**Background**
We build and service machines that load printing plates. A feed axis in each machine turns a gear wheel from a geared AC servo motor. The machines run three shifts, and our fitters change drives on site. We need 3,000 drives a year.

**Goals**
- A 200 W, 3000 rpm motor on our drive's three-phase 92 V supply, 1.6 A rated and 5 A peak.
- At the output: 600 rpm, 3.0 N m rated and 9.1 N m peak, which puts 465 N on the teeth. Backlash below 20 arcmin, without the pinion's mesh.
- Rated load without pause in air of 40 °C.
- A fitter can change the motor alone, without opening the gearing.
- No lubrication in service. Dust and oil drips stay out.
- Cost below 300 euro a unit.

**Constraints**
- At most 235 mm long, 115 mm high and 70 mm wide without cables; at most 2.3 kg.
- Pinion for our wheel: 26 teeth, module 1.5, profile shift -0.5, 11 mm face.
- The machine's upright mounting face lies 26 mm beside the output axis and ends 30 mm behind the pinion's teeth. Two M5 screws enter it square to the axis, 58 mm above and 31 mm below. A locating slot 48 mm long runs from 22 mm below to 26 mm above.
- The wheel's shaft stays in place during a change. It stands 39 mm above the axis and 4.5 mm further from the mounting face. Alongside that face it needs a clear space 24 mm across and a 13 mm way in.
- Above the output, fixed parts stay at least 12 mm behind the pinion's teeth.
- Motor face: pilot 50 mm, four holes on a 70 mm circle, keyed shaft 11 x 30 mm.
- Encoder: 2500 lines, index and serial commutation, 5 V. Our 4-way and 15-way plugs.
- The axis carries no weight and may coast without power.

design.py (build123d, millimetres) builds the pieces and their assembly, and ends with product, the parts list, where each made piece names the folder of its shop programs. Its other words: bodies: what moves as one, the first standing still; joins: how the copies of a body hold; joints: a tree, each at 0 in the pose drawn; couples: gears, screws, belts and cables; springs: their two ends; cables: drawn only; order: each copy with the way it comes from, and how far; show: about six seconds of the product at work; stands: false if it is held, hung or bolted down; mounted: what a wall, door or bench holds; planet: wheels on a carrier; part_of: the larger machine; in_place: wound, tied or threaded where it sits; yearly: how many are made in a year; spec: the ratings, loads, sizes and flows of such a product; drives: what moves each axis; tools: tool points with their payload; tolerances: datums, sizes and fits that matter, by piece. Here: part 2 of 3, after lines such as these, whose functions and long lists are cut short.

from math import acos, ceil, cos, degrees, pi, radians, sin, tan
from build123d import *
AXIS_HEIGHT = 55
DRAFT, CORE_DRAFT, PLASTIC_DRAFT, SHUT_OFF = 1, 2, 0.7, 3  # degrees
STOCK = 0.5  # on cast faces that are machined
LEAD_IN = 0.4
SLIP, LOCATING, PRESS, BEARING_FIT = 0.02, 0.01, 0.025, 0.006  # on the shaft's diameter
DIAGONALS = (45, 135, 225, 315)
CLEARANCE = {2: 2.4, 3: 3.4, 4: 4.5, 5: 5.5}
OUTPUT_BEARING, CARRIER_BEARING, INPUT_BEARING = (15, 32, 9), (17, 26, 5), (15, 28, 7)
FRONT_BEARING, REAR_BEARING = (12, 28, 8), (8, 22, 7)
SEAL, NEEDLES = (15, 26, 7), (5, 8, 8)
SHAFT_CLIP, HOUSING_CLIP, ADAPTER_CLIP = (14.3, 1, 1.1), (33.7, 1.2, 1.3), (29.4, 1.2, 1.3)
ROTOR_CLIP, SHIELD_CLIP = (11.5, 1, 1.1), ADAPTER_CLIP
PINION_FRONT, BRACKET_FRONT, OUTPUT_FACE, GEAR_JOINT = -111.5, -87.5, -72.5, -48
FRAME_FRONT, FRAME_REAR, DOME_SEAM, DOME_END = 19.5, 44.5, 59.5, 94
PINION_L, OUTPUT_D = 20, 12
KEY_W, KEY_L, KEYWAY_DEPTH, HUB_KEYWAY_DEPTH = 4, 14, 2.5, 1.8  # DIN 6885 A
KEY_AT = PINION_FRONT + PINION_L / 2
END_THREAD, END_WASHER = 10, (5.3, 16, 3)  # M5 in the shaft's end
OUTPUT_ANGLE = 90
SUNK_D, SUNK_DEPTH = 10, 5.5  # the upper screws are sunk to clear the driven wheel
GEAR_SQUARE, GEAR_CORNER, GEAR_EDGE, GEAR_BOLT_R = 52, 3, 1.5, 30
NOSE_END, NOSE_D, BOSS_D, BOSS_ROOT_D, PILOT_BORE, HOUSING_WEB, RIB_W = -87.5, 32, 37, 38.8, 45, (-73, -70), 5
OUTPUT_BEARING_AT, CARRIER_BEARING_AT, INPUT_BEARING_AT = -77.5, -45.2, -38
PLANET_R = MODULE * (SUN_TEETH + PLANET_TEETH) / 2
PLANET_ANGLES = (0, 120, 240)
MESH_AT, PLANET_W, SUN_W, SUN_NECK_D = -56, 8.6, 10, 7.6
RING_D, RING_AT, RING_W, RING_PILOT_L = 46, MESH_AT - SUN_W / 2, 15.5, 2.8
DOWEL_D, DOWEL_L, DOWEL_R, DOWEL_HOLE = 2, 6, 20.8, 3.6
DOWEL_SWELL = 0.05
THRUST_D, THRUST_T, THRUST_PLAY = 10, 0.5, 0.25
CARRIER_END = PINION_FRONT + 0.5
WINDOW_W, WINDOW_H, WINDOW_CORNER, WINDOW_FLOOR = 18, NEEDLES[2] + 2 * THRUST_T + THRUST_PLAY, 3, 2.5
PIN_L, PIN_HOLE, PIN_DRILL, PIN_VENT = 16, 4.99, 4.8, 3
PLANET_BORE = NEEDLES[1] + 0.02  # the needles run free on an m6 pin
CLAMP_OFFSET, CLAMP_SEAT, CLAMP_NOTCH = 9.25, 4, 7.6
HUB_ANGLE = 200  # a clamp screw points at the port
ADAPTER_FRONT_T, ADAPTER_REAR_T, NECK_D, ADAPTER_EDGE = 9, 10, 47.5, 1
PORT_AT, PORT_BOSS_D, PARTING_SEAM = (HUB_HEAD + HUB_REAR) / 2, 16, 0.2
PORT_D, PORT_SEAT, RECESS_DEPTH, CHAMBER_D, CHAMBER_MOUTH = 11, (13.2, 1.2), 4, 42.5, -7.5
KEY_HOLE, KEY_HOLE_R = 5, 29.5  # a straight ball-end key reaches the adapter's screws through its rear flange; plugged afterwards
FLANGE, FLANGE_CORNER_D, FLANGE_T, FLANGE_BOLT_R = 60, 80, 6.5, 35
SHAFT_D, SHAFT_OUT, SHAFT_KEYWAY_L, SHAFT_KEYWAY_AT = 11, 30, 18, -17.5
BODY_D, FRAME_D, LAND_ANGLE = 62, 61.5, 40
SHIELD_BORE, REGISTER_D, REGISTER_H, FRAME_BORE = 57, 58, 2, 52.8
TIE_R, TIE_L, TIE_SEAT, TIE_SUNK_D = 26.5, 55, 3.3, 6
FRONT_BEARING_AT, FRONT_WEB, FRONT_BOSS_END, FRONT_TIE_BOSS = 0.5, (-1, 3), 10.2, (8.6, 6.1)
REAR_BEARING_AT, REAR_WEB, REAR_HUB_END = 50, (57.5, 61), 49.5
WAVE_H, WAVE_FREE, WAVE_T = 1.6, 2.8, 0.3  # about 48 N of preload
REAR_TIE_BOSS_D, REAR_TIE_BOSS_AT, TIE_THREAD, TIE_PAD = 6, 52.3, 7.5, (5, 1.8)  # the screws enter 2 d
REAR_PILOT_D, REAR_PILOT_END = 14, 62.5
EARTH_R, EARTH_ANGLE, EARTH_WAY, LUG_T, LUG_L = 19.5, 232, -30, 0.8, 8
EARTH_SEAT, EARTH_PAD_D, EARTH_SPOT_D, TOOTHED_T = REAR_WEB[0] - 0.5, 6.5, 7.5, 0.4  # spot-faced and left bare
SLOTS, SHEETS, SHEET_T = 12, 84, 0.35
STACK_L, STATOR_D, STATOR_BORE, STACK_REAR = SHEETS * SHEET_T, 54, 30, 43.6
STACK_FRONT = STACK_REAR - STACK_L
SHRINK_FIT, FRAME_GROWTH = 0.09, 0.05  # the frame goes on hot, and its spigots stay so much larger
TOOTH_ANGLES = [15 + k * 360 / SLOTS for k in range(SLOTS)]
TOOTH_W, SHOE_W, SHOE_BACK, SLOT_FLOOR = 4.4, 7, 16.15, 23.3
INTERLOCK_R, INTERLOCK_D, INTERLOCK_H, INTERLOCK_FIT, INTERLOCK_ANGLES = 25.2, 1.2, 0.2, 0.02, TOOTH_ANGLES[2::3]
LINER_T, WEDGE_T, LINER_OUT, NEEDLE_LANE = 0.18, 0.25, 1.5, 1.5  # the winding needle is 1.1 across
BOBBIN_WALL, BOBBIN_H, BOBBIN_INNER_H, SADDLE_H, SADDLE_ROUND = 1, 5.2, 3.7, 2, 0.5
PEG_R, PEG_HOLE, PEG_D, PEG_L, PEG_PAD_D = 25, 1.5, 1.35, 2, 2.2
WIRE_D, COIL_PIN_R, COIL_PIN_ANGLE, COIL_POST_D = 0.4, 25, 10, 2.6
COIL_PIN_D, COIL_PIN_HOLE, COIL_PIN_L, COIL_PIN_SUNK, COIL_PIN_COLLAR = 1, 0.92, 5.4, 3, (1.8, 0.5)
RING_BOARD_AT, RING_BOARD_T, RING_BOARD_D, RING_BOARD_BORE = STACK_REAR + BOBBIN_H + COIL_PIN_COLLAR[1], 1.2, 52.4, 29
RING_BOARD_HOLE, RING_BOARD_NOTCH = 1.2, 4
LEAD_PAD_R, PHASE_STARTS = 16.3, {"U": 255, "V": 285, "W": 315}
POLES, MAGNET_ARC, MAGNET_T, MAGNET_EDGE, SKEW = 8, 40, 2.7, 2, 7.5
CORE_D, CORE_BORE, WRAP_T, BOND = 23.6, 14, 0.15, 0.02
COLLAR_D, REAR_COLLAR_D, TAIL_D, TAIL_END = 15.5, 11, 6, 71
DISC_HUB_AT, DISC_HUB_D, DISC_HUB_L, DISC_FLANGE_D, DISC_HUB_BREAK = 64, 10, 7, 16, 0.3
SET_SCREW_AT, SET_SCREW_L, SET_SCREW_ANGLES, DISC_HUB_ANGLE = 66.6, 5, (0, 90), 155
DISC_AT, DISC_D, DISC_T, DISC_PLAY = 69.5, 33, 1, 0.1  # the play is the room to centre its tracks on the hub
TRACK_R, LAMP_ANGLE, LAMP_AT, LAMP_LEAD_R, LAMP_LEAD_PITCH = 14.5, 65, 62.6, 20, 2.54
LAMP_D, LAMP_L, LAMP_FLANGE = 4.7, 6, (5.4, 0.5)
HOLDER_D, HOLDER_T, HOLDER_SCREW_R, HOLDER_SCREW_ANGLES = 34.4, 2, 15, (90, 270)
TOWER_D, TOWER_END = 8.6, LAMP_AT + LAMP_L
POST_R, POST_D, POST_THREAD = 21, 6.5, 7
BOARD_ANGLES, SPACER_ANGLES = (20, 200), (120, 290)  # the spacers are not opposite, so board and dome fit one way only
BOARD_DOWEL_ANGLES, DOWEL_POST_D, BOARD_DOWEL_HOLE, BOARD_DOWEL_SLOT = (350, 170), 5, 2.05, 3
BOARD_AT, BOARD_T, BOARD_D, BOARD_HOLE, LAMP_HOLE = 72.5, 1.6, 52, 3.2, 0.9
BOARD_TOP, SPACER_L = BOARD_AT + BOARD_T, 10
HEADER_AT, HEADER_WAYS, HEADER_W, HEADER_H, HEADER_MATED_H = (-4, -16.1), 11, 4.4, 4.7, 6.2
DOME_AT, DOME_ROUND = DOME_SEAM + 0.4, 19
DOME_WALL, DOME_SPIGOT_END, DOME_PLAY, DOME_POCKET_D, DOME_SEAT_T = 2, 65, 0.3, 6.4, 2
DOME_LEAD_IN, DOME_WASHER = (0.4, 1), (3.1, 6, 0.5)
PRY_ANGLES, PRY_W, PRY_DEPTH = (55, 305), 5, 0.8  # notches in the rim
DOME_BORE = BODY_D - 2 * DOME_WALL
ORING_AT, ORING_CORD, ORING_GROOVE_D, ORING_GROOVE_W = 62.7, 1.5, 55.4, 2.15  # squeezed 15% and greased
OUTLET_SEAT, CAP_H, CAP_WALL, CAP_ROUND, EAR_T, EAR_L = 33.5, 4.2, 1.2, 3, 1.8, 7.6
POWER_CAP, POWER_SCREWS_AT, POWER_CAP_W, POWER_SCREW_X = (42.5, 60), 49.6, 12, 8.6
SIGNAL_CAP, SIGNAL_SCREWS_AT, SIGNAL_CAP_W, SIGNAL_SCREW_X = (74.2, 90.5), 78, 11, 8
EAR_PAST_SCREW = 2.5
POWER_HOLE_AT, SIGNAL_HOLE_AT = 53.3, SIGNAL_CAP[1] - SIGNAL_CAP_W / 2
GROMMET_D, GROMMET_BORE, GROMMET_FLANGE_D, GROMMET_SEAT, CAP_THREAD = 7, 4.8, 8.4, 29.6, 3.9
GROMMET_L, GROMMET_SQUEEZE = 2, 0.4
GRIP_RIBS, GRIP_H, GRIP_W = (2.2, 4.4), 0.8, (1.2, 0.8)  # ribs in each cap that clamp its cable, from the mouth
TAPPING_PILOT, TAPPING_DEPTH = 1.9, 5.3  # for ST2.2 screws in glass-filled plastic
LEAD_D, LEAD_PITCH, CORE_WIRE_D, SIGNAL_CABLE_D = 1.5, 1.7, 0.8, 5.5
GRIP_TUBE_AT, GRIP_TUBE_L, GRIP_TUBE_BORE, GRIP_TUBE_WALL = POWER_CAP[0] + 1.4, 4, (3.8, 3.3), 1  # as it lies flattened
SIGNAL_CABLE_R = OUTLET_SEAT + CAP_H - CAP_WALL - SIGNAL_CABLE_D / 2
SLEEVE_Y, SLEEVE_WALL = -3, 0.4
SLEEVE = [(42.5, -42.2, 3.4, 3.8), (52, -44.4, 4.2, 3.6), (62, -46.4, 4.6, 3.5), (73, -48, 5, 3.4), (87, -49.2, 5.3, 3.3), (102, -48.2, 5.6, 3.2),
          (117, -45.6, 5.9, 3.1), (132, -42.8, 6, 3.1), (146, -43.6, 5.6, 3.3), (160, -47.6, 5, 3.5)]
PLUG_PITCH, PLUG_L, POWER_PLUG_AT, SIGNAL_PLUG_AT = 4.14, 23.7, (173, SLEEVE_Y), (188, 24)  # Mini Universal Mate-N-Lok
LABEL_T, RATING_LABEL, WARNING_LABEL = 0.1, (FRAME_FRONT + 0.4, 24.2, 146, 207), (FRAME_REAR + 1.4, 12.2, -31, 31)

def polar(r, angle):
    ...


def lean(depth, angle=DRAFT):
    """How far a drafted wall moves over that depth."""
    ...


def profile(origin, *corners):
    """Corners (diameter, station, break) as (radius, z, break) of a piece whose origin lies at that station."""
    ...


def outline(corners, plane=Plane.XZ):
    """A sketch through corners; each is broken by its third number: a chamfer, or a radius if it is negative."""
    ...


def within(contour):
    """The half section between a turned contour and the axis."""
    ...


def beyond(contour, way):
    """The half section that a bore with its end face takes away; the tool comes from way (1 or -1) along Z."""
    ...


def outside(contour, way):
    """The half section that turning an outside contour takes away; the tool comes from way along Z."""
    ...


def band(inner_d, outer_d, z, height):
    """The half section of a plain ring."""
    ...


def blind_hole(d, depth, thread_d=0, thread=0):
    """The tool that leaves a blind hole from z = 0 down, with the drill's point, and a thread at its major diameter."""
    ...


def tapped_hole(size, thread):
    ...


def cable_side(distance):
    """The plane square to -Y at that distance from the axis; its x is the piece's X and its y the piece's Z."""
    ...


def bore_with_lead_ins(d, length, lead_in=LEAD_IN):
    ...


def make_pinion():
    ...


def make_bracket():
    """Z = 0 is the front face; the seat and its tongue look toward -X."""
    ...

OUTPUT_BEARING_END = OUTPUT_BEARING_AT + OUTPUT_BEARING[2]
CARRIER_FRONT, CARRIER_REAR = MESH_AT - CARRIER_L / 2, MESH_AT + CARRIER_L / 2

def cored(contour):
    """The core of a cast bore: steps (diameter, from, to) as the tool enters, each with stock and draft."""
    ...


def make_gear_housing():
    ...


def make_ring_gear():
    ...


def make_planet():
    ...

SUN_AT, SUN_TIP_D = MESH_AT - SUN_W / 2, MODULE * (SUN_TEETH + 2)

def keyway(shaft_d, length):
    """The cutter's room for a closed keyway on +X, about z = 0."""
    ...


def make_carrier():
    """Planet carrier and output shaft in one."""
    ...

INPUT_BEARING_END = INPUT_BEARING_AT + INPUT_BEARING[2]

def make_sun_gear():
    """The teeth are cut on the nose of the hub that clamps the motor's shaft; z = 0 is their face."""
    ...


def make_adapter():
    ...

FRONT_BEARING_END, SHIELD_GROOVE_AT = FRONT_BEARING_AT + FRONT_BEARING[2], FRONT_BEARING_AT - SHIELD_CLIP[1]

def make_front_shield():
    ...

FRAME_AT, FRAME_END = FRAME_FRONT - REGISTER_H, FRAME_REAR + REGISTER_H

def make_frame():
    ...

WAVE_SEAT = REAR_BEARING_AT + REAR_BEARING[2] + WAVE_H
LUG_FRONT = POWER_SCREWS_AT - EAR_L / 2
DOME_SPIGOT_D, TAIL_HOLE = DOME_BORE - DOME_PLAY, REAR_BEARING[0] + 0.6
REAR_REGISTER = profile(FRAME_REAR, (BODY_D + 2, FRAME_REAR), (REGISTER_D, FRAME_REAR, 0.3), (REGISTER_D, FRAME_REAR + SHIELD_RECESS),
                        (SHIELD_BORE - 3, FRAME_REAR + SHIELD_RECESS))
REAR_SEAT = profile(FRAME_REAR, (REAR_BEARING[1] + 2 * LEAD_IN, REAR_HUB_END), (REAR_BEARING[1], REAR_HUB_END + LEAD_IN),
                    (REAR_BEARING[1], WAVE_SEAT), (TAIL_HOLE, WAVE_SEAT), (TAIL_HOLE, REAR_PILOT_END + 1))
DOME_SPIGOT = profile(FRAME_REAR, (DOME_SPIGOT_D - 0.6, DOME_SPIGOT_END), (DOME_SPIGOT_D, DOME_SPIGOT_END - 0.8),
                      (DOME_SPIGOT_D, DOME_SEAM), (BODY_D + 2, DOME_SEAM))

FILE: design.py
def rear_shield_casting():
    """Z = 0 is the face toward the frame. The die parts at the front of the two lugs. The inside is."""
    z = lambda station: station - FRAME_REAR
    front, (web_front, web_rear), hub_d = FRAME_REAR - STOCK, REAR_WEB, REAR_BEARING[1] + 5
    with BuildPart() as casting:
        section = [(SHIELD_BORE, front), (BODY_D - 2 * lean(LUG_FRONT - front), front), (BODY_D, LUG_FRONT),
                   (BODY_D - 2 * lean(DOME_SEAM + STOCK - LUG_FRONT), DOME_SEAM + STOCK),
                   (DOME_SPIGOT_D + 2 * STOCK, DOME_SEAM + STOCK), (DOME_SPIGOT_D + 2 * STOCK - 0.2, DOME_SPIGOT_END),
                   (DOME_SPIGOT_D - 6.4, DOME_SPIGOT_END), (DOME_SPIGOT_D - 6.8, web_rear, -0.8),
                   (REAR_PILOT_D, web_rear), (REAR_PILOT_D - 0.1, REAR_PILOT_END, 0.3),
                   *cored([(REAR_BEARING[1], REAR_HUB_END, WAVE_SEAT - STOCK), (TAIL_HOLE, WAVE_SEAT - STOCK, REAR_PILOT_END)])[::-1],
                   (hub_d - 0.5, REAR_HUB_END, -0.8), (hub_d, web_front, -0.5),
                   (SHIELD_BORE - 2 * lean(web_front - front, CORE_DRAFT), web_front, -1)]
        revolve(outline(profile(FRAME_REAR, *section)), Axis.Z)
        with BuildSketch(Plane.XY.offset(z(REAR_TIE_BOSS_AT))):
            with PolarLocations(TIE_R, 4, 45):
                Circle(REAR_TIE_BOSS_D / 2)
        extrude(amount=web_front + 0.5 - REAR_TIE_BOSS_AT, taper=-CORE_DRAFT)
        # Pads close the tie screws' holes behind the web
        with BuildSketch(Plane.XY.offset(z(web_rear))):
            with PolarLocations(TIE_R - 0.5, 4, 45):
                Circle(TIE_PAD[0] / 2)
        extrude(amount=TIE_PAD[1], taper=CORE_DRAFT)
        with BuildSketch(Plane.XY.offset(z(web_front))):
            with Locations(polar(EARTH_R, EARTH_ANGLE)):
                Circle(EARTH_PAD_D / 2)
        extrude(amount=EARTH_SEAT - STOCK - web_front, taper=SHUT_OFF)
        with BuildSketch(Plane.XY.offset(z(web_rear))):
            with Locations(*[polar(POST_R, a) for a in BOARD_ANGLES + SPACER_ANGLES]):
                Circle(POST_D / 2)
            with Locations(*[polar(POST_R, a) for a in BOARD_DOWEL_ANGLES]):
                Circle(DOWEL_POST_D / 2)
        extrude(amount=BOARD_AT + STOCK - web_rear, taper=DRAFT * 1.5)
        # Lugs of the power outlet
        lug_w = POWER_SCREW_X + EAR_PAST_SCREW - POWER_CAP_W / 2 - 0.2
        with BuildSketch(Plane.XY.offset(z(LUG_FRONT))):
            with Locations(*[(side * (POWER_SCREW_X + EAR_PAST_SCREW - lug_w / 2), -OUTLET_SEAT - STOCK) for side in (-1, 1)]):
                Rectangle(lug_w, 5.8, align=(Align.CENTER, Align.MIN))
        extrude(amount=EAR_L, taper=DRAFT * 1.5)
    return casting.part


def make_rear_shield():
    z = lambda station: station - FRAME_REAR
    with BuildPart() as shield:
        add(rear_shield_casting())
        revolve(beyond(REAR_REGISTER, -1), Axis.Z, mode=Mode.SUBTRACT)
        revolve(beyond(REAR_SEAT, -1), Axis.Z, mode=Mode.SUBTRACT)
        revolve(outside(DOME_SPIGOT, 1), Axis.Z, mode=Mode.SUBTRACT)
        revolve(band(ORING_GROOVE_D, BODY_D, z(ORING_AT) - ORING_GROOVE_W / 2, ORING_GROOVE_W), Axis.Z, mode=Mode.SUBTRACT)
        split(bisect_by=Plane.XY.offset(z(BOARD_AT)), keep=Keep.BOTTOM)
        split(bisect_by=cable_side(OUTLET_SEAT), keep=Keep.BOTTOM)
        with Locations(*[(*polar(TIE_R, a), z(REAR_TIE_BOSS_AT)) for a in DIAGONALS]):
            add(tapped_hole(3, TIE_THREAD), rotation=(180, 0, 0), mode=Mode.SUBTRACT)
        with Locations(*[(*polar(POST_R, a), z(BOARD_AT)) for a in BOARD_ANGLES + SPACER_ANGLES]):
            add(tapped_hole(3, POST_THREAD), mode=Mode.SUBTRACT)
        with Locations(*[polar(HOLDER_SCREW_R, LAMP_ANGLE + a) for a in HOLDER_SCREW_ANGLES]):
            Hole(2 / 2)
        with Locations(*[(*polar(POST_R, a), z(BOARD_AT)) for a in BOARD_DOWEL_ANGLES]):
            add(blind_hole(DOWEL_D, DOWEL_HOLE), mode=Mode.SUBTRACT)
        with Locations((*polar(EARTH_R, EARTH_ANGLE), z(EARTH_SEAT))):
            Cylinder(EARTH_SPOT_D / 2, 2 * STOCK, align=(Align.CENTER, Align.CENTER, Align.MAX), mode=Mode.SUBTRACT)
            Hole(3 / 2)
        with Locations(cable_side(OUTLET_SEAT)):
            with Locations((0, z(POWER_HOLE_AT))):
                CounterBoreHole(GROMMET_D / 2, GROMMET_FLANGE_D / 2, OUTLET_SEAT - GROMMET_SEAT, OUTLET_SEAT - SHIELD_BORE / 2 + 2)
            with Locations(*[(side * POWER_SCREW_X, z(POWER_SCREWS_AT)) for side in (-1, 1)]):
                add(tapped_hole(2, CAP_THREAD), mode=Mode.SUBTRACT)
    return shield.part


def outlet_plan(ends, screws_at, width, screw_x, ears=True):
    """An outlet seen from outside, about the middle of its two screws; y runs toward the dome's end."""
    front, rear = (end - screws_at for end in ends)
    with BuildSketch() as plan:
        with Locations((0, front)):
            Rectangle(width, rear - width / 2 - front, align=(Align.CENTER, Align.MIN))
        with Locations((0, rear - width / 2)):
            Circle(width / 2)
        if ears:
            RectangleRounded(2 * (screw_x + EAR_PAST_SCREW), EAR_L, 1)
    return plan.sketch


POWER_OUTLET = (POWER_CAP, POWER_SCREWS_AT, POWER_CAP_W, POWER_SCREW_X)
SIGNAL_OUTLET = (SIGNAL_CAP, SIGNAL_SCREWS_AT, SIGNAL_CAP_W, SIGNAL_SCREW_X)
DOME_SEAT = BOARD_TOP + SPACER_L


def dome_section(inset):
    """The half section of the dome's skin, or of the room that lies inset within it."""
    d = BODY_D - 2 * inset
    return within(profile(DOME_AT, (d, DOME_AT), (d - 2 * lean(DOME_END - DOME_AT, PLASTIC_DRAFT), DOME_END - inset, inset - DOME_ROUND),
                          (0, DOME_END - inset)))


def dome_room():
    """The room inside the dome, less the two seats for its screws.."""
    with BuildPart() as room:
        revolve(dome_section(DOME_WALL), Axis.Z)
        # Lead-in for the O-ring
        revolve(within([(DOME_BORE / 2 + DOME_LEAD_IN[0], 0, 0), (DOME_BORE / 2 - DOME_LEAD_IN[0], 2 * DOME_LEAD_IN[1], 0)]), Axis.Z)
        with BuildSketch(Plane.XY.offset(DOME_SEAT - DOME_AT)):
            with Locations(*[polar(POST_R, a) for a in SPACER_ANGLES]):
                Circle(DOME_POCKET_D / 2 + 1.4)
        extrude(amount=DOME_END - DOME_SEAT, taper=-DRAFT, mode=Mode.SUBTRACT)
    return room.part


def pry_notches():
    """The room for a screwdriver's blade under the dome's rim.."""
    with BuildPart() as notches:
        with BuildSketch():
            with Locations(*[Rot(0, 0, a) * Pos(BODY_D / 2, 0) for a in PRY_ANGLES]):
                Rectangle(4 * DOME_WALL, PRY_W)
        extrude(amount=PRY_DEPTH, taper=5 * SHUT_OFF)
    return notches.part


def make_dome():
    """Z = 0 is the rim. A slide forms the signal outlet's boss."""
    z = lambda station: station - DOME_AT
    with BuildPart() as dome:
        revolve(dome_section(0), Axis.Z)
        extrude(cable_side(OUTLET_SEAT) * Pos(0, z(SIGNAL_SCREWS_AT)) * outlet_plan(*SIGNAL_OUTLET), -13, taper=-DRAFT)
        add(dome_room(), mode=Mode.SUBTRACT)
        add(pry_notches(), mode=Mode.SUBTRACT)
        with BuildSketch(Plane.XY.offset(z(DOME_SEAT) + DOME_SEAT_T)):
            with Locations(*[polar(POST_R, a) for a in SPACER_ANGLES]):
                Circle(DOME_POCKET_D / 2)
        extrude(amount=DOME_END - DOME_SEAT, taper=-DRAFT, mode=Mode.SUBTRACT)
        with Locations(*[(*polar(POST_R, a), z(DOME_SEAT) + DOME_SEAT_T) for a in SPACER_ANGLES]):
            Hole(CLEARANCE[3] / 2, DOME_SEAT_T)
        # Cable bed, grommet seat and the pilot holes of the cap's screws
        with Locations((0, -SIGNAL_CABLE_R, z(SIGNAL_CAP[0]) - 0.5)):
            Cylinder(SIGNAL_CABLE_D / 2, SIGNAL_HOLE_AT - SIGNAL_CAP[0] + 0.5, align=(Align.CENTER, Align.CENTER, Align.MIN), mode=Mode.SUBTRACT)
        for plane, d, depth, taper in ((cable_side(GROMMET_SEAT), GROMMET_FLANGE_D, 5, -DRAFT),
                                       (cable_side(GROMMET_SEAT), GROMMET_D, -11, PLASTIC_DRAFT)):
            with BuildSketch(plane):
                with Locations(Location((0, z(SIGNAL_HOLE_AT)), -90)):
                    Circle(d / 2)
            extrude(amount=depth, taper=taper, mode=Mode.SUBTRACT)
        with BuildSketch(cable_side(OUTLET_SEAT)):
            with Locations(*[(side * SIGNAL_SCREW_X, z(SIGNAL_SCREWS_AT)) for side in (-1, 1)]):
                Circle(TAPPING_PILOT / 2)
        extrude(amount=-TAPPING_DEPTH, taper=PLASTIC_DRAFT, mode=Mode.SUBTRACT)
    return dome.part


def cap_room(ends, screws_at, width, screw_x):
    """The tunnel in an outlet cap, open to the front, with two ribs across its roof.."""
    roof, (root, tip) = CAP_H - CAP_WALL, GRIP_W
    plan = outlet_plan((ends[0] - 2, ends[1] - CAP_WALL), screws_at, width - 2 * CAP_WALL, screw_x, ears=False)
    with BuildPart() as room:
        extrude(plan, roof, taper=CORE_DRAFT)
        fillet(room.edges().group_by(Axis.Z)[-1].sort_by(Axis.Y)[1:], CAP_ROUND - CAP_WALL)
        for y in (ends[0] - screws_at + place for place in GRIP_RIBS):
            rib = [(y - root / 2, roof, 0), (y - tip / 2, roof - GRIP_H, 0), (y + tip / 2, roof - GRIP_H, 0), (y + root / 2, roof, 0)]
            extrude(outline(rib, Plane.YZ), width / 2, both=True, mode=Mode.SUBTRACT)
    return room.part


def outlet_cap(ends, screws_at, width, screw_x, skirt):
    """Z = 0 is the underside of the ears; with a skirt the hood reaches down to the motor's body."""
    plan = outlet_plan(ends, screws_at, width, screw_x, ears=False)
    with BuildPart() as cap:
        extrude(plan, CAP_H, taper=CORE_DRAFT * 1.5)
        fillet(cap.edges().group_by(Axis.Z)[-1].sort_by(Axis.Y)[1:], CAP_ROUND)
        with BuildSketch():
            RectangleRounded(2 * (screw_x + EAR_PAST_SCREW), EAR_L, 1)
        extrude(amount=EAR_T, taper=CORE_DRAFT * 1.5)
        if skirt:
            extrude(plan, -4, taper=DRAFT)
            extrude(outlet_plan((ends[0] - 2, ends[1] - CAP_WALL), screws_at, width - 2 * CAP_WALL, screw_x, ears=False),
                    -4, taper=-DRAFT, mode=Mode.SUBTRACT)
            with Locations(Location((0, 0, -OUTLET_SEAT), (90, 0, 0))):
                Cylinder(BODY_D / 2 + 0.15, BODY_D, mode=Mode.SUBTRACT)
        add(cap_room(ends, screws_at, width, screw_x), mode=Mode.SUBTRACT)
        with Locations((-screw_x, 0), (screw_x, 0)):
            Hole(CLEARANCE[2] / 2)
    return cap.part


def make_power_cap():
    return outlet_cap(*POWER_OUTLET, skirt=True)


def make_signal_cap():
    return outlet_cap(*SIGNAL_OUTLET, skirt=False)


# ---------------------------------------------------------------- stator and rotor


def slot_corners():
    """The slot beside the tooth on +X, from its mouth round to its mouth; the third number is a corner radius."""
    half = [(STATOR_BORE / 2 - 1, SHOE_W / 2 - 0.55, 0), (SHOE_BACK, SHOE_W / 2, 0.2), (SHOE_BACK, TOOTH_W / 2, 0), (SLOT_FLOOR, TOOTH_W / 2, 0)]
    c, s = polar(1, 360 / SLOTS)
    return half + [(SLOT_FLOOR, SLOT_FLOOR * tan(pi / SLOTS), 0)] + [(u * c + v * s, u * s - v * c, r) for u, v, r in half[::-1]]


def make_lamination():
    with BuildPart() as lamination:
        with BuildSketch():
            Circle((STATOR_D + SHRINK_FIT) / 2)
            Circle(STATOR_BORE / 2, mode=Mode.SUBTRACT)
            with PolarLocations(0, SLOTS, TOOTH_ANGLES[0]):
                Polygon(*[corner[:2] for corner in slot_corners()], align=None, mode=Mode.SUBTRACT)
            with PolarLocations(TIE_R, 4, 45):
                Circle(CLEARANCE[3] / 2, mode=Mode.SUBTRACT)
            with PolarLocations(PEG_R, 4, TOOTH_ANGLES[0]):
                Circle(PEG_HOLE / 2, mode=Mode.SUBTRACT)
        extrude(amount=SHEET_T)
        # Half-sheared interlocks: each peg is pressed into the pit of the next sheet
        for z, d, mode in ((SHEET_T, INTERLOCK_D + INTERLOCK_FIT, Mode.ADD), (0, INTERLOCK_D, Mode.SUBTRACT)):
            with Locations(*[(*polar(INTERLOCK_R, a), z) for a in INTERLOCK_ANGLES]):
                Cylinder(d / 2, INTERLOCK_H, align=(Align.CENTER, Align.CENTER, Align.MIN), mode=mode)
    return lamination.part


LINER_LIP = SHOE_BACK + LINER_T
COIL_IN, COIL_OUT, COIL_SIDE = LINER_LIP + WEDGE_T, SLOT_FLOOR - LINER_T, TOOTH_W / 2 + LINER_T
COIL_PINS = [polar(COIL_PIN_R, side * COIL_PIN_ANGLE) for side in (-1, 1)]


def coil_half_width(u):
    return u * tan(pi / SLOTS) - NEEDLE_LANE / 2


def make_slot_liner():
    """Aramid paper, creased to the slot beside the tooth on +X; z = 0 is the middle of the stack."""
    shoe_tip, slope = SHOE_W / 2, tan(pi / SLOTS)
    with BuildPart() as liner:
        with BuildSketch():
            Polygon((SHOE_BACK, shoe_tip), (SHOE_BACK, TOOTH_W / 2), (SLOT_FLOOR, TOOTH_W / 2), (SLOT_FLOOR, SLOT_FLOOR * slope),
                    (COIL_OUT, COIL_OUT * slope), (COIL_OUT, COIL_SIDE), (LINER_LIP, COIL_SIDE), (LINER_LIP, shoe_tip), align=None)
            mirror(about=Plane.XZ.rotated((0, 0, 180 / SLOTS)))
        extrude(amount=STACK_L / 2 + LINER_OUT, both=True)
    return liner.part


def make_slot_wedge():
    """Aramid paper, folded to a T: its feet lap the liner's lips and close the slot, its fold parts the two phases."""
    slope, half_fold, top = tan(pi / SLOTS), WEDGE_T / cos(pi / SLOTS), COIL_OUT - 0.1
    with BuildPart() as wedge:
        with BuildSketch():
            Polygon((LINER_LIP, LINER_LIP * slope), (LINER_LIP, COIL_SIDE), (COIL_IN, COIL_SIDE), (COIL_IN, COIL_IN * slope - half_fold),
                    (top, top * slope - half_fold), (top, top * slope), align=None)
            mirror(about=Plane.XZ.rotated((0, 0, 180 / SLOTS)))
        extrude(amount=STACK_L / 2 + LINER_OUT, both=True)
    return wedge.part


def make_bobbin_half():
    """A ring with a saddle and two flanges for each tooth, one of them on +X; z = 0 is the stack's face."""
    with BuildPart() as saddle:
        with Locations((SHOE_BACK - BOBBIN_WALL / 2, 0)):
            Box(SLOT_FLOOR - SHOE_BACK + BOBBIN_WALL, TOOTH_W, SADDLE_H, align=(Align.MIN, Align.CENTER, Align.MIN))
        fillet(saddle.edges().filter_by(Axis.X).group_by(Axis.Z)[-1], SADDLE_ROUND)
    with BuildPart() as bobbin:
        with BuildSketch():
            RegularPolygon(SLOT_FLOOR + BOBBIN_WALL, SLOTS, major_radius=False, rotation=180 / SLOTS)
            RegularPolygon(SLOT_FLOOR, SLOTS, major_radius=False, rotation=180 / SLOTS, mode=Mode.SUBTRACT)
        extrude(amount=BOBBIN_H, taper=PLASTIC_DRAFT)
        # A rib on each inner flange keeps the turns off the wedges' way
        with BuildSketch():
            with PolarLocations(SHOE_BACK - BOBBIN_WALL / 2, SLOTS):
                Rectangle(BOBBIN_WALL, SHOE_W - 0.4)
            with PolarLocations(COIL_IN - BOBBIN_WALL / 2, SLOTS):
                Rectangle(BOBBIN_WALL, TOOTH_W - 2 * SADDLE_ROUND - 0.4)
        extrude(amount=BOBBIN_INNER_H, taper=PLASTIC_DRAFT)
        with BuildSketch():
            with PolarLocations(0, SLOTS):
                with Locations(*COIL_PINS):
                    Circle(COIL_POST_D / 2)
        extrude(amount=BOBBIN_H, taper=PLASTIC_DRAFT)
        with PolarLocations(0, SLOTS):
            add(saddle.part)
            with Locations(*[(*pin, BOBBIN_H) for pin in COIL_PINS]):
                Hole(COIL_PIN_HOLE / 2, COIL_PIN_SUNK + 0.3)
        # Two pegs set it on the stack
        with PolarLocations(PEG_R, 2):
            Cylinder(PEG_PAD_D / 2, SADDLE_H, align=(Align.CENTER, Align.CENTER, Align.MIN))
            Cone(PEG_D / 2 - 0.1, PEG_D / 2, PEG_L, align=(Align.CENTER, Align.CENTER, Align.MAX))
    return bobbin.part


def make_coil():
    """66 turns of 0.4 wire in seven layers round the tooth on +X; z = 0 is the middle of the stack. Drawn as one solid."""
    length = STACK_L + 2 * SADDLE_H
    with BuildPart() as coil:
        for u in (COIL_IN, COIL_OUT):
            build = coil_half_width(u) - COIL_SIDE
            with BuildSketch(Plane.YZ.offset(u)):
                RectangleRounded(2 * coil_half_width(u), length + 2 * build, SADDLE_ROUND + build)
        loft()
        with BuildSketch(Plane.YZ):
            RectangleRounded(2 * COIL_SIDE, length, SADDLE_ROUND)
        extrude(amount=SLOT_FLOOR, mode=Mode.SUBTRACT)
        # Start and finish rise from the end turn and cross the flange to their pins
        for u, v in COIL_PINS:
            foot, over = COIL_OUT - 1, STACK_L / 2 + BOBBIN_H + WIRE_D / 2
            with BuildLine(Plane.XZ.offset(-v)) as end:
                FilletPolyline((foot, over - 3), (foot, over), (u - COIL_PIN_COLLAR[0] / 2, over), radius=WIRE_D)
            with BuildSketch(Plane(end.line @ 0, z_dir=end.line % 0)):
                Circle(WIRE_D / 2)
            sweep()
    return coil.part


LEAD_PADS = {phase: polar(LEAD_PAD_R, tooth - COIL_PIN_ANGLE) for phase, tooth in PHASE_STARTS.items()}
PIN_ANGLES = [tooth + side * COIL_PIN_ANGLE for tooth in TOOTH_ANGLES for side in (-1, 1)]


def make_connection_board():
    with BuildPart() as board:
        with BuildSketch():
            Circle(RING_BOARD_D / 2)
            Circle(RING_BOARD_BORE / 2, mode=Mode.SUBTRACT)
            with PolarLocations(TIE_R, 4, 45):
                Circle(RING_BOARD_NOTCH / 2, mode=Mode.SUBTRACT)
            with Locations(*[polar(COIL_PIN_R, a) for a in PIN_ANGLES], *LEAD_PADS.values()):
                Circle(RING_BOARD_HOLE / 2, mode=Mode.SUBTRACT)
        extrude(amount=RING_BOARD_T)
    return board.part


SHAFT_OUTSIDE = profile(
    -SHAFT_OUT, (0, -SHAFT_OUT),
    (SHAFT_D - LOCATING, -SHAFT_OUT, 0.5), (SHAFT_D - LOCATING, FRONT_WEB[0] - 1),  # drive end, 11 h6
    (FRONT_BEARING[0] + BEARING_FIT, FRONT_WEB[0] - 1, 0.3), (FRONT_BEARING[0] + BEARING_FIT, FRONT_BEARING_END),  # 6001, k5
    (COLLAR_D, FRONT_BEARING_END), (COLLAR_D, STACK_FRONT),
    (CORE_BORE + PRESS, STACK_FRONT), (CORE_BORE + PRESS, STACK_REAR, LEAD_IN),  # rotor core
    (REAR_COLLAR_D, STACK_REAR, -0.4), (REAR_COLLAR_D, REAR_BEARING_AT),
    (REAR_BEARING[0] + BEARING_FIT, REAR_BEARING_AT), (REAR_BEARING[0] + BEARING_FIT, DISC_HUB_AT, 0.3),  # 608, k5
    (TAIL_D - LOCATING, DISC_HUB_AT), (TAIL_D - LOCATING, TAIL_END, 0.3),  # disc hub
    (0, TAIL_END))


def make_motor_shaft():
    """Z = 0 is the drive end; the tail ends under the encoder's board."""
    with BuildPart() as shaft:
        revolve(within(SHAFT_OUTSIDE), Axis.Z)
        revolve(band(ROTOR_CLIP[0], COLLAR_D, SHAFT_OUT + FRONT_BEARING_AT - ROTOR_CLIP[2], ROTOR_CLIP[2]), Axis.Z, mode=Mode.SUBTRACT)
        with Locations((0, 0, SHAFT_KEYWAY_AT + SHAFT_OUT)):
            add(keyway(SHAFT_D, SHAFT_KEYWAY_L), mode=Mode.SUBTRACT)
    return shaft.part


CORE_OUTSIDE = profile(0, (0, 0), (CORE_D, 0, 0.2), (CORE_D, STACK_L, 0.2), (0, STACK_L))


def make_rotor_core():
    with BuildPart() as core:
        revolve(within(CORE_OUTSIDE), Axis.Z)
        revolve(within(bore_with_lead_ins(CORE_BORE, STACK_L)), Axis.Z, mode=Mode.SUBTRACT)
    return core.part


MAGNET_L, MAGNET_R = STACK_L / 2 - 0.1, CORE_D / 2 + BOND


def make_magnet():
    with BuildPart() as magnet:
        with BuildSketch():
            with BuildLine():
                back = CenterArc((0, 0), MAGNET_R, -MAGNET_ARC / 2, MAGNET_ARC)
                face = ThreePointArc(polar(MAGNET_R + MAGNET_EDGE, -MAGNET_ARC / 2), (MAGNET_R + MAGNET_T, 0),
                                     polar(MAGNET_R + MAGNET_EDGE, MAGNET_ARC / 2))
                Line(back @ 0, face @ 0)
                Line(back @ 1, face @ 1)
            make_face()
        extrude(amount=MAGNET_L, dir=(0, 0, 1))
    return magnet.part


def ring(bore, outer_d, height):
    with BuildPart() as part:
        revolve(band(bore, outer_d, 0, height), Axis.Z)
    return part.part


def make_magnet_wrap():
    return ring(2 * (MAGNET_R + MAGNET_T), 2 * (MAGNET_R + MAGNET_T + WRAP_T), STACK_L)


# ---------------------------------------------------------------- encoder

DISC_HUB_END = DISC_HUB_AT + DISC_HUB_L
DISC_HUB_OUTSIDE = profile(DISC_HUB_AT, (0, DISC_HUB_AT), (DISC_FLANGE_D, DISC_HUB_AT, DISC_HUB_BREAK), (DISC_FLANGE_D, DISC_AT),
                           (DISC_HUB_D, DISC_AT), (DISC_HUB_D, DISC_HUB_END, DISC_HUB_BREAK), (0, DISC_HUB_END))


def make_disc_hub():
    """It turns freely on the shaft's tail until its two set screws, reached between the board's posts, lock it in phase."""
    with BuildPart() as hub:
        revolve(within(DISC_HUB_OUTSIDE), Axis.Z)
        revolve(within(bore_with_lead_ins(TAIL_D, DISC_HUB_L, DISC_HUB_BREAK)), Axis.Z, mode=Mode.SUBTRACT)
        with Locations(*[Rot(0, 0, a) * Pos(DISC_FLANGE_D / 2, 0, SET_SCREW_AT - DISC_HUB_AT) * Rot(0, 90, 0) for a in SET_SCREW_ANGLES]):
            Hole(3 / 2, DISC_FLANGE_D / 2 - 1.5)
    return hub.part


def make_encoder_disc():
    return ring(DISC_HUB_D + DISC_PLAY, DISC_D, DISC_T)


LAMP_SEAT = LAMP_AT + LAMP_FLANGE[1] - REAR_WEB[1]


def lamp_slot():
    """The room for the lamp's collar and leads."""
    with BuildPart() as slot:
        with BuildSketch(Plane.XY.offset(LAMP_SEAT)):
            with Locations((TRACK_R + 3, 0)):
                SlotCenterToCenter(6, LAMP_FLANGE[0] + 0.3)
        extrude(amount=-LAMP_SEAT, taper=-SHUT_OFF)
    return slot.part


def make_emitter_holder():
    """A ring on the rear shield's pilot, with a tower on +X: the lamp goes in from below."""
    with BuildPart() as holder:
        with BuildSketch():
            Circle(HOLDER_D / 2)
            Circle((REAR_PILOT_D + 0.2) / 2, mode=Mode.SUBTRACT)
            with Locations(*[polar(HOLDER_SCREW_R, a) for a in HOLDER_SCREW_ANGLES]):
                Circle(CLEARANCE[2] / 2, mode=Mode.SUBTRACT)
        extrude(amount=HOLDER_T, taper=DRAFT)
        with BuildSketch():
            with Locations((TRACK_R, 0)):
                Circle(TOWER_D / 2)
        extrude(amount=TOWER_END - REAR_WEB[1], taper=DRAFT)
        with BuildSketch(Plane.XY.offset(LAMP_SEAT)):
            with Locations((TRACK_R, 0)):
                Circle((LAMP_D + 0.1) / 2)
        extrude(amount=TOWER_D, taper=-DRAFT, mode=Mode.SUBTRACT)
        add(lamp_slot(), mode=Mode.SUBTRACT)
    return holder.part


def make_lamp():
    """An infrared lamp in a TO-46 can with a lens; its leads are formed out under the disc and up to the board."""
    knee, top, (flange_d, flange_t) = -1, BOARD_TOP + 1 - LAMP_AT, LAMP_FLANGE
    with BuildPart() as lamp:
        revolve(within([(flange_d / 2, 0, 0), (flange_d / 2, flange_t, 0), (LAMP_D / 2, flange_t, 0),
                        (LAMP_D / 2, LAMP_L, -1.8), (0, LAMP_L, 0)]), Axis.Z)
        reach = LAMP_LEAD_R - TRACK_R
        lead = [(-0.25, 0.5), (-0.25, knee), (reach + 0.25, knee), (reach + 0.25, top), (reach - 0.25, top),
                (reach - 0.25, knee + 0.5), (0.25, knee + 0.5), (0.25, 0.5)]
        for side in (-1, 1):
            extrude(outline([(*corner, 0) for corner in lead], Plane.XZ.offset(side * LAMP_LEAD_PITCH / 2)), 0.25, both=True)
    return lamp.part


LAMP_PADS = [tuple(Vector(LAMP_LEAD_R, side * LAMP_LEAD_PITCH / 2).rotate(Axis.Z, LAMP_ANGLE))[:2] for side in (-1, 1)]


def make_encoder_board():
    """It covers all that turns, so the cores cannot reach it; a hole and a slot set it on its dowels."""
    with BuildPart() as board:
        with BuildSketch():
            Circle(BOARD_D / 2)
            with Locations(polar(POST_R, BOARD_DOWEL_ANGLES[0])):
                Circle(BOARD_DOWEL_HOLE / 2, mode=Mode.SUBTRACT)
            with Locations(polar(POST_R, BOARD_DOWEL_ANGLES[1])):
                SlotOverall(BOARD_DOWEL_SLOT, BOARD_DOWEL_HOLE, BOARD_DOWEL_ANGLES[1], mode=Mode.SUBTRACT)
            with Locations(*[polar(POST_R, a) for a in BOARD_ANGLES + SPACER_ANGLES]):
                Circle(BOARD_HOLE / 2, mode=Mode.SUBTRACT)
            with Locations(*LAMP_PADS):
                Circle(LAMP_HOLE / 2, mode=Mode.SUBTRACT)
        extrude(amount=BOARD_T)
    return board.part


def make_header():
    """Molex Pico-Clasp, eleven ways, top entry."""
    with BuildPart() as header:
        Box(HEADER_WAYS + 2, HEADER_W, HEADER_H, align=(Align.CENTER, Align.CENTER, Align.MIN))
        with Locations((0, 0, 1)):
            Box(HEADER_WAYS + 1, HEADER_W - 1, HEADER_H, align=(Align.CENTER, Align.CENTER, Align.MIN), mode=Mode.SUBTRACT)
    return header.part


def make_header_plug():
    with BuildPart() as plug:
        Box(HEADER_WAYS + 1, HEADER_W - 0.96, HEADER_H - 1, align=(Align.CENTER, Align.CENTER, Align.MIN))
        with Locations((0, 0, HEADER_H - 1)):
            Box(HEADER_WAYS + 2, HEADER_W, HEADER_MATED_H - HEADER_H, align=(Align.CENTER, Align.CENTER, Align.MIN))
    return plug.part


# ---------------------------------------------------------------- standard parts


def screw(d, length, head, socket=0):
    """A screw from its head's half section, with a hexagon socket of that size or else a cross recess."""
    top = head[-1][1]
    with BuildPart() as part:
        revolve(within([(0, -length, 0), (d / 2, -length, 0.12 * d), (d / 2, 0, 0), *head]), Axis.Z)
        with BuildSketch(Plane.XY.offset(top)):
            if socket:
                RegularPolygon(socket / 2, 6, major_radius=False)
            else:
                with PolarLocations(0, 2, 0, 180):
                    Rectangle(d, d / 4)
        extrude(amount=-0.55 * top, mode=Mode.SUBTRACT)
    return part.part


def cap_screw(d, length):
    head_d, socket = {3: (5.5, 2.5), 4: (7, 3), 5: (8.5, 4)}[d]
    return screw(d, length, [(head_d / 2, 0, 0), (head_d / 2, d, d / 10), (0, d, 0)], socket)


def pan_screw(d, length):
    head_d, height = {2: (4, 1.6), 2.2: (4, 1.6), 3: (5.6, 2.4)}[d]
    return screw(d, length, [(head_d / 2, 0, 0), (head_d / 2, height, -0.6 * height), (0, height, 0)])


def make_end_screw():
    return screw(5, 12, [(4.75, 0, 0), (4.75, 0.4, 0), (4.3, 1.1, 0), (1.9, 2.75, 0), (0, 2.75, 0)], 3)


def make_set_screw():
    with BuildPart() as part:
        revolve(within([(0, -SET_SCREW_L, 0), (3 / 2, -SET_SCREW_L, 0.5), (3 / 2, 0, 0.3), (0, 0, 0)]), Axis.Z)
        with BuildSketch():
            RegularPolygon(1.5 / 2, 6, major_radius=False)
        extrude(amount=-2, mode=Mode.SUBTRACT)
    return part.part


def make_toothed_washer():
    with BuildPart() as washer:
        with BuildSketch():
            Circle(6 / 2)
            Circle(3.2 / 2, mode=Mode.SUBTRACT)
            with PolarLocations(6 / 2, 9):
                Rectangle(1.4, 0.4, mode=Mode.SUBTRACT)
        extrude(amount=TOOTHED_T)
    return washer.part


def hexagon(across, height, bore):
    with BuildPart() as part:
        with BuildSketch():
            RegularPolygon(across / 2, 6, major_radius=False)
            Circle(bore / 2, mode=Mode.SUBTRACT)
        extrude(amount=height)
    return part.part

def make_spacer():
    with BuildPart() as spacer:
        add(hexagon(5, SPACER_L, 3))
        revolve(band(0, 3, -6, 8), Axis.Z)
    return spacer.part


def dowel(d, length):
    with BuildPart() as pin:
        revolve(within([(0, 0, 0), (d / 2, 0, d / 10), (d / 2, length, d / 10), (0, length, 0)]), Axis.Z)
    return pin.part


def make_grooved_pin():
    """DIN 1474: the grooved half, from z = 0, wedges in its hole; the plain half stands out and locates."""
    r, middle = DOWEL_D / 2, DOWEL_L / 2
    with BuildPart() as pin:
        revolve(within([(0, 0, 0), (r, 0, DOWEL_D / 10), (r + DOWEL_SWELL / 2, middle, 0), (r, middle, 0),
                        (r, DOWEL_L, DOWEL_D / 10), (0, DOWEL_L, 0)]), Axis.Z)
    return pin.part


def make_coil_pin():
    """Its collar stands on z = 0, between the bobbin's post and the board; two barbs hold it in the post."""
    r, root, (collar_d, collar_t), top = COIL_PIN_D / 2, COIL_PIN_HOLE / 2, COIL_PIN_COLLAR, COIL_PIN_L - COIL_PIN_SUNK
    barbs = [corner for z in (-2.4, -1.4) for corner in ((root, z, 0), (r, z + 0.6, 0), (root, z + 0.6, 0))]
    with BuildPart() as pin:
        revolve(within([(0, -COIL_PIN_SUNK, 0), (root, -COIL_PIN_SUNK, 0.1), *barbs, (root, 0, 0), (collar_d / 2, 0, 0),
                        (collar_d / 2, collar_t, 0), (r, collar_t, 0), (r, top, 0.1), (0, top, 0)]), Axis.Z)
    return pin.part


def bearing_rings(bore, outer_d, width):
    between = bore + 0.32 * (outer_d - bore)
    rings = []
    for corners in ([(bore / 2, 0, 0.3), (between / 2, 0, 0), (between / 2, width, 0), (bore / 2, width, 0.3)],
                    [(between / 2 + 0.25, 0, 0), (outer_d / 2, 0, 0.3), (outer_d / 2, width, 0.3), (between / 2 + 0.25, width, 0)]):
        with BuildPart() as part:
            revolve(outline(corners), Axis.Z)
        rings.append(part.part)
    return rings


def circlip(groove_d, other_d, thickness):
    """A circlip as it sits in its groove; other_d is its free edge."""
    small, large = sorted((groove_d, other_d))
    with BuildPart() as clip:
        with BuildSketch():
            Circle(large / 2)
            Circle(small / 2, mode=Mode.SUBTRACT)
            Rectangle(large, groove_d / 6, align=(Align.MIN, Align.CENTER), mode=Mode.SUBTRACT)
            with PolarLocations((small + large) / 4, 2, -16, 64):
                Circle(0.55, mode=Mode.SUBTRACT)
        extrude(amount=thickness)
    return clip.part


def make_wave_washer():
    rise = (WAVE_H + 0.4 - WAVE_T) / 2
    waves = [[(*polar(r, a), rise * (1 + cos(radians(3 * a)))) for a in range(0, 360, 15)] for r in (8.4, REAR_BEARING[1] / 2 - 0.25)]
    with BuildPart() as washer:
        rims = [Edge.make_spline([Vector(p) for p in wave], periodic=True) for wave in waves]
        extrude(Face.make_surface_from_curves(*rims), WAVE_T, dir=(0, 0, 1))
    return washer.part


def make_shaft_seal():
    r, outer, w = SEAL[0] / 2, SEAL[1] / 2 + 0.02, SEAL[2]
    section = [(r + 0.4, 0, 0), (outer, 0, 0.4), (outer, w, 0.4), (outer - 1.4, w, 0), (outer - 1.4, 1.4, 0), (r + 1.6, 1.4, 0),
               (r + 1.6, w - 1.2, 0), (r + 0.6, w - 1.2, 0), (r - 0.15, w - 2.2, 0), (r + 0.7, 2, 0)]
    with BuildPart() as seal:
        revolve(outline(section), Axis.Z)
    return seal.part


def make_o_ring():
    with BuildPart() as o_ring:
        Torus((ORING_GROOVE_D + ORING_CORD) / 2, ORING_CORD / 2)
    return o_ring.part


def make_grommet():
    with BuildPart() as grommet:
        revolve(band(GROMMET_BORE, GROMMET_D + GROMMET_SQUEEZE, -GROMMET_L, GROMMET_L), Axis.Z)
        revolve(band(GROMMET_BORE, GROMMET_FLANGE_D - 0.1, 0, 1), Axis.Z)
    return grommet.part


LEADS = [(side * LEAD_PITCH / 2, layer * LEAD_PITCH / 2) for side in (-1, 1) for layer in (-1, 1)]
CORES = sorted([polar(1.7, 45 * k) for k in range(8)] + [polar(0.55, 120 * k) for k in range(3)])


def sealant(wires, wire_d):
    """What fills a grommet's bore round its wires."""
    with BuildPart() as fill:
        with BuildSketch(Plane.XY.offset(-GROMMET_L)):
            Circle(GROMMET_BORE / 2)
            with Locations(*wires):
                Circle(wire_d / 2, mode=Mode.SUBTRACT)
        extrude(amount=GROMMET_L)
    return fill.part


def make_grip_tube():
    width, height = GRIP_TUBE_BORE
    with BuildPart() as tube:
        with BuildSketch(Plane.YZ):
            RectangleRounded(width + 2 * GRIP_TUBE_WALL, height + 2 * GRIP_TUBE_WALL, LEAD_D / 2 + GRIP_TUBE_WALL)
            RectangleRounded(width, height, LEAD_D / 2, mode=Mode.SUBTRACT)
        extrude(amount=GRIP_TUBE_L)
    return tube.part


def hole_plug(hole_d, length, wall):
    """A hollow rubber plug from z = 0 down; its wall is squeezed by an eighth."""
    with BuildPart() as part:
        revolve(within([(0, -length, 0), (hole_d / 2, -length, 0.5), (hole_d / 2 + wall / 8, 1 - length, 0),
                        (hole_d / 2 + wall / 8, 0, 0), (0, 0, 0)]), Axis.Z)
        revolve(band(0, hole_d - 2 * wall, -length, length - wall), Axis.Z, mode=Mode.SUBTRACT)
    return part.part


def make_port_plug():
    """A rubber cup with a flange that seats on z = 0, and a tab in the middle to pull it by."""
    flange_d, flange_t, wall, depth = PORT_SEAT[0] - 0.4, PORT_SEAT[1], 1.5, 4.5
    r = PORT_D / 2 - 0.1 + wall / 8
    with BuildPart() as part:
        revolve(within([(0, -depth, 0), (r, -depth, 0.7), (r, 0, 0), (flange_d / 2, 0, 0), (flange_d / 2, flange_t, 0), (r - wall, flange_t, 0),
                        (r - wall, wall - depth, 0), (0, wall - depth, 0)]), Axis.Z)
        with Locations((0, 0, wall - depth)):
            Box(4.5, wall, depth - wall + flange_t, align=(Align.CENTER, Align.CENTER, Align.MIN))
    return part.part


def make_key():
    with BuildPart() as key:
        add(keyway(OUTPUT_D, KEY_L))
    return key.part


def make_earth_lug():
    with BuildPart() as lug:
        with BuildSketch():
            Circle(2.8)
            Rectangle(LUG_L, 2.6, align=(Align.MIN, Align.CENTER))
            Circle(1.6, mode=Mode.SUBTRACT)
        extrude(amount=LUG_T)
        with BuildSketch(Plane.YZ.offset(LUG_L)):
            with Locations((0, 1.6)):
                Circle(1.5)
        extrude(amount=-4)
    return lug.part


def plug_size(ways):
    return ways * PLUG_PITCH + 1.4


def plug(across, high):
    """A nylon plug that lies on z = 0, its wires entering at x = 0."""
    with BuildPart() as part:
        Box(PLUG_L / 2, plug_size(across), plug_size(high), align=(Align.MIN, Align.CENTER, Align.MIN))
        with BuildSketch(Plane.YZ.offset(PLUG_L / 2)):
            with Locations((0, plug_size(high) / 2)):
                with GridLocations(PLUG_PITCH, PLUG_PITCH, across, high):
                    RectangleRounded(3.7, 3.7, 0.7)
                    Circle(1.3, mode=Mode.SUBTRACT)
        extrude(amount=PLUG_L / 2)
        latch = [(4, 0, 0), (7, 0, 0), (7, 1.5, 0), (18, 1.5, 0), (18, 0.7, 0), (19.5, 0.7, 0), (21, 2.6, 0), (4, 2.6, 0)]
        extrude(Pos(0, 0, plug_size(high)) * outline(latch), 2, both=True)
    return part.part


def make_sleeve():
    """Loose PVC sleeving over the four power leads; the origin is the middle of its front end."""
    x0, z0 = SLEEVE[0][:2]
    with BuildPart() as sleeve:
        for wall, mode in ((0, Mode.ADD), (SLEEVE_WALL, Mode.SUBTRACT)):
            for x, z, half_height, half_width in SLEEVE:
                with BuildSketch(Plane.YZ.offset(x - x0)):
                    with Locations((0, z - z0)):
                        Ellipse(half_width - wall, half_height - wall)
            loft(mode=mode)
    return sleeve.part


def label(d, length, start, end):
    """A blank film label on a body of that diameter, between two angles."""
    with BuildPart() as film:
        revolve(band(d, d + 2 * LABEL_T, 0, length).rotate(Axis.Z, start), Axis.Z, end - start)
    return film.part


# ---------------------------------------------------------------- placing

AXIS = Plane(origin=(0, 0, AXIS_HEIGHT), x_dir=(0, 1, 0), z_dir=(1, 0, 0)).location
TO_FRONT = Rot(180, 0, 0)


def at(station, r=0, angle=0):
    """The place at a station, r from the axis, turned by angle."""
    return AXIS * Rot(0, 0, angle) * Pos(r, 0, station)


def under(station, distance, x=0):
    """The place on the cable side at that distance from the axis, with Z pointing outward."""
    return AXIS * cable_side(distance).location * Pos(x, station)


def spot(station, y, z):
    """A point of the product, z counted from the axis."""
    return [station, y, AXIS_HEIGHT + z]


PLANET_PLACES = [OUTPUT_ANGLE + a for a in PLANET_ANGLES]
PLANET_AT = MESH_AT - PLANET_W / 2
SPRING_WASHER_T, CONE_WASHER_T, FLAT_WASHER_T = {3: 1, 4: 1.2, 5: 1.6}, 1.1, 0.5  # DIN 7980, NF E 25-511, ISO 7092
THRUST_AT = (MESH_AT - WINDOW_H / 2, MESH_AT + WINDOW_H / 2 - THRUST_T)
MAGNET_ROWS = ((STACK_FRONT, 0), (STACK_REAR - MAGNET_L, SKEW))
CLAMP_PLACES = [at(PORT_AT, CLAMP_OFFSET, HUB_ANGLE + a) * Pos(0, CLAMP_SEAT) * Rot(-90, 0, 0) for a in (0, 180)]
SET_SCREW_PLACES = [at(SET_SCREW_AT, (TAIL_D - LOCATING) / 2 + SET_SCREW_L, DISC_HUB_ANGLE + a) * Rot(0, 90, 0) for a in SET_SCREW_ANGLES]
EARTH_PLACE = at(EARTH_SEAT - TOOTHED_T, EARTH_R, EARTH_ANGLE) * Rot(0, 0, EARTH_WAY - EARTH_ANGLE) * TO_FRONT

if __name__ == "__main__":
    planet, lamination, bobbin_half, coil = make_planet(), make_lamination(), make_bobbin_half(), make_coil()
    magnet, grommet, spacer = make_magnet(), make_grommet(), make_spacer()
    output_rings, carrier_rings, input_rings = (bearing_rings(*size) for size in (OUTPUT_BEARING, CARRIER_BEARING, INPUT_BEARING))
    front_rings, rear_rings = bearing_rings(*FRONT_BEARING), bearing_rings(*REAR_BEARING)
    shaft_clip, coil_pin = circlip(SHAFT_CLIP[0], 18.7, SHAFT_CLIP[1]), make_coil_pin()
    bore_clip, small_dowel = circlip(ADAPTER_CLIP[0], 23.6, ADAPTER_CLIP[1]), make_grooved_pin()
    needles, planet_pin = ring(NEEDLES[0] + 0.04, PLANET_BORE, NEEDLES[2]), dowel(NEEDLES[0] + 0.008, PIN_L)
    thrust_washer = ring(NEEDLES[0] + 0.1, THRUST_D, THRUST_T)
    spring_washer = {size: ring(size + 0.1, outer_d, SPRING_WASHER_T[size]) for size, outer_d in ((3, 5.6), (4, 7), (5, 8.8))}
    cone_washer, dome_washer, key_plug, liner = ring(5.1, 12, CONE_WASHER_T), ring(*DOME_WASHER), hole_plug(KEY_HOLE, 4, 1.3), make_slot_liner()
    flat_washer, wedge, set_screw = ring(4.3, 7.9, FLAT_WASHER_T), make_slot_wedge(), make_set_screw()
    m5_short, m5_long, m4_flange, m4_clamp, m3_tie = cap_screw(5, 20), cap_screw(5, 25), cap_screw(4, 16), cap_screw(4, 12), cap_screw(3, TIE_L)
    m3_pan, m3_dome, m2_pan, tapping = pan_screw(3, 6), pan_screw(3, 8), pan_screw(2, 5), pan_screw(2.2, 6.5)
    assembly = Compound(children=[
        at(PINION_FRONT, 0, OUTPUT_ANGLE) * make_pinion(),  # Pinion-1
        at(KEY_AT, 0, OUTPUT_ANGLE) * make_key(),  # Key-1
        at(PINION_FRONT) * TO_FRONT * ring(*END_WASHER),  # End washer-1
        at(PINION_FRONT - END_WASHER[2]) * TO_FRONT * make_end_screw(),  # End screw with thread lock-1
        at(BRACKET_FRONT) * make_bracket(),  # Bracket-1
        *[at(BRACKET_FRONT + SUNK_DEPTH, GEAR_BOLT_R, a) * TO_FRONT * m5_short for a in DIAGONALS[:2]],  # Upper bracket screw with thread lock
        *[at(BRACKET_FRONT - SPRING_WASHER_T[5], GEAR_BOLT_R, a) * TO_FRONT * m5_long for a in DIAGONALS[2:]],  # Lower bracket screw
        *[at(BRACKET_FRONT, GEAR_BOLT_R, a) * TO_FRONT * spring_washer[5] for a in DIAGONALS[2:]],  # Bracket spring washer
        at(OUTPUT_FACE) * make_gear_housing(),  # Gear housing-1
        at(NOSE_END) * make_shaft_seal(),  # Shaft seal-1
        at(OUTPUT_BEARING_AT) * output_rings[0],  # Output bearing inner ring-1
        at(OUTPUT_BEARING_AT) * output_rings[1],  # Output bearing outer ring-1
        at(OUTPUT_BEARING_END) * circlip(HOUSING_CLIP[0], 27.3, HOUSING_CLIP[1]),  # Housing circlip-1
        *[at(station - SHAFT_CLIP[1]) * shaft_clip for station in (OUTPUT_BEARING_AT, INPUT_BEARING_AT)],  # Shaft circlip
        at(RING_AT) * make_ring_gear(),  # Ring gear-1
        at(RING_AT - DOWEL_L / 2, DOWEL_R) * small_dowel,  # Ring dowel-1
        at(CARRIER_END, 0, OUTPUT_ANGLE) * make_carrier(),  # Carrier-1
        *[at(PLANET_AT, PLANET_R, a) * planet for a in PLANET_PLACES],  # Planet gear
        *[at(MESH_AT - NEEDLES[2] / 2, PLANET_R, a) * needles for a in PLANET_PLACES],  # Needle cage
        *[at(CARRIER_REAR - PIN_L, PLANET_R, a) * planet_pin for a in PLANET_PLACES],  # Planet pin
        *[at(station, PLANET_R, a) * thrust_washer for a in PLANET_PLACES for station in THRUST_AT],  # Thrust washer
        at(CARRIER_BEARING_AT) * carrier_rings[0],  # Carrier bearing inner ring-1
        at(CARRIER_BEARING_AT) * carrier_rings[1],  # Carrier bearing outer ring-1
        at(SUN_AT, 0, HUB_ANGLE) * make_sun_gear(),  # Sun gear-1
        *[place * m4_clamp for place in CLAMP_PLACES],  # Clamp screw with thread lock
        at(INPUT_BEARING_AT) * input_rings[0],  # Input bearing inner ring-1
        at(INPUT_BEARING_AT) * input_rings[1],  # Input bearing outer ring-1
        at(INPUT_BEARING_END) * bore_clip,  # Adapter circlip-1
        at(GEAR_JOINT) * make_adapter(),  # Adapter-1
        under(PORT_AT, FLANGE / 2 - PORT_SEAT[1]) * make_port_plug(),  # Port plug-1
        *[at(-LEAD_IN, KEY_HOLE_R, a) * key_plug for a in DIAGONALS],  # Key hole plug
        *[at(GEAR_JOINT + ADAPTER_FRONT_T, GEAR_BOLT_R, a) * cone_washer for a in DIAGONALS],  # Adapter washer
        *[at(GEAR_JOINT + ADAPTER_FRONT_T + CONE_WASHER_T, GEAR_BOLT_R, a) * m5_short for a in DIAGONALS],  # Adapter screw
        *[at(FLANGE_T, FLANGE_BOLT_R, a) * flat_washer for a in DIAGONALS],  # Motor washer
        *[at(FLANGE_T + FLAT_WASHER_T, FLANGE_BOLT_R, a) * spring_washer[4] for a in DIAGONALS],  # Motor spring washer
        *[at(FLANGE_T + FLAT_WASHER_T + SPRING_WASHER_T[4], FLANGE_BOLT_R, a) * m4_flange for a in DIAGONALS],  # Motor screw
        at(0) * make_front_shield(),  # Front shield-1
        at(FRAME_AT) * make_frame(),  # Frame-1
        at(FRAME_REAR) * make_rear_shield(),  # Rear shield-1
        *[at(TIE_SEAT, TIE_R, a) * TO_FRONT * m3_tie for a in DIAGONALS],  # Tie screw with thread lock
        *[at(STACK_FRONT + k * SHEET_T) * lamination for k in range(SHEETS)],  # Stator lamination
        *[at(STACK_FRONT + STACK_L / 2, 0, a) * liner for a in TOOTH_ANGLES],  # Slot liner
        at(STACK_FRONT, 0, TOOTH_ANGLES[0]) * TO_FRONT * bobbin_half,  # Bobbin half-1
        at(STACK_REAR, 0, TOOTH_ANGLES[0]) * bobbin_half,  # Bobbin half-2
        *[at(STACK_FRONT + STACK_L / 2, 0, a) * coil for a in TOOTH_ANGLES],  # Stator coil
        *[at(STACK_FRONT + STACK_L / 2, 0, a) * wedge for a in TOOTH_ANGLES],  # Slot wedge
        *[at(STACK_REAR + BOBBIN_H, COIL_PIN_R, a) * coil_pin for a in PIN_ANGLES],  # Coil pin
        at(RING_BOARD_AT) * make_connection_board(),  # Connection board-1
        at(-SHAFT_OUT, 0, HUB_ANGLE + 90) * make_motor_shaft(),  # Motor shaft-1
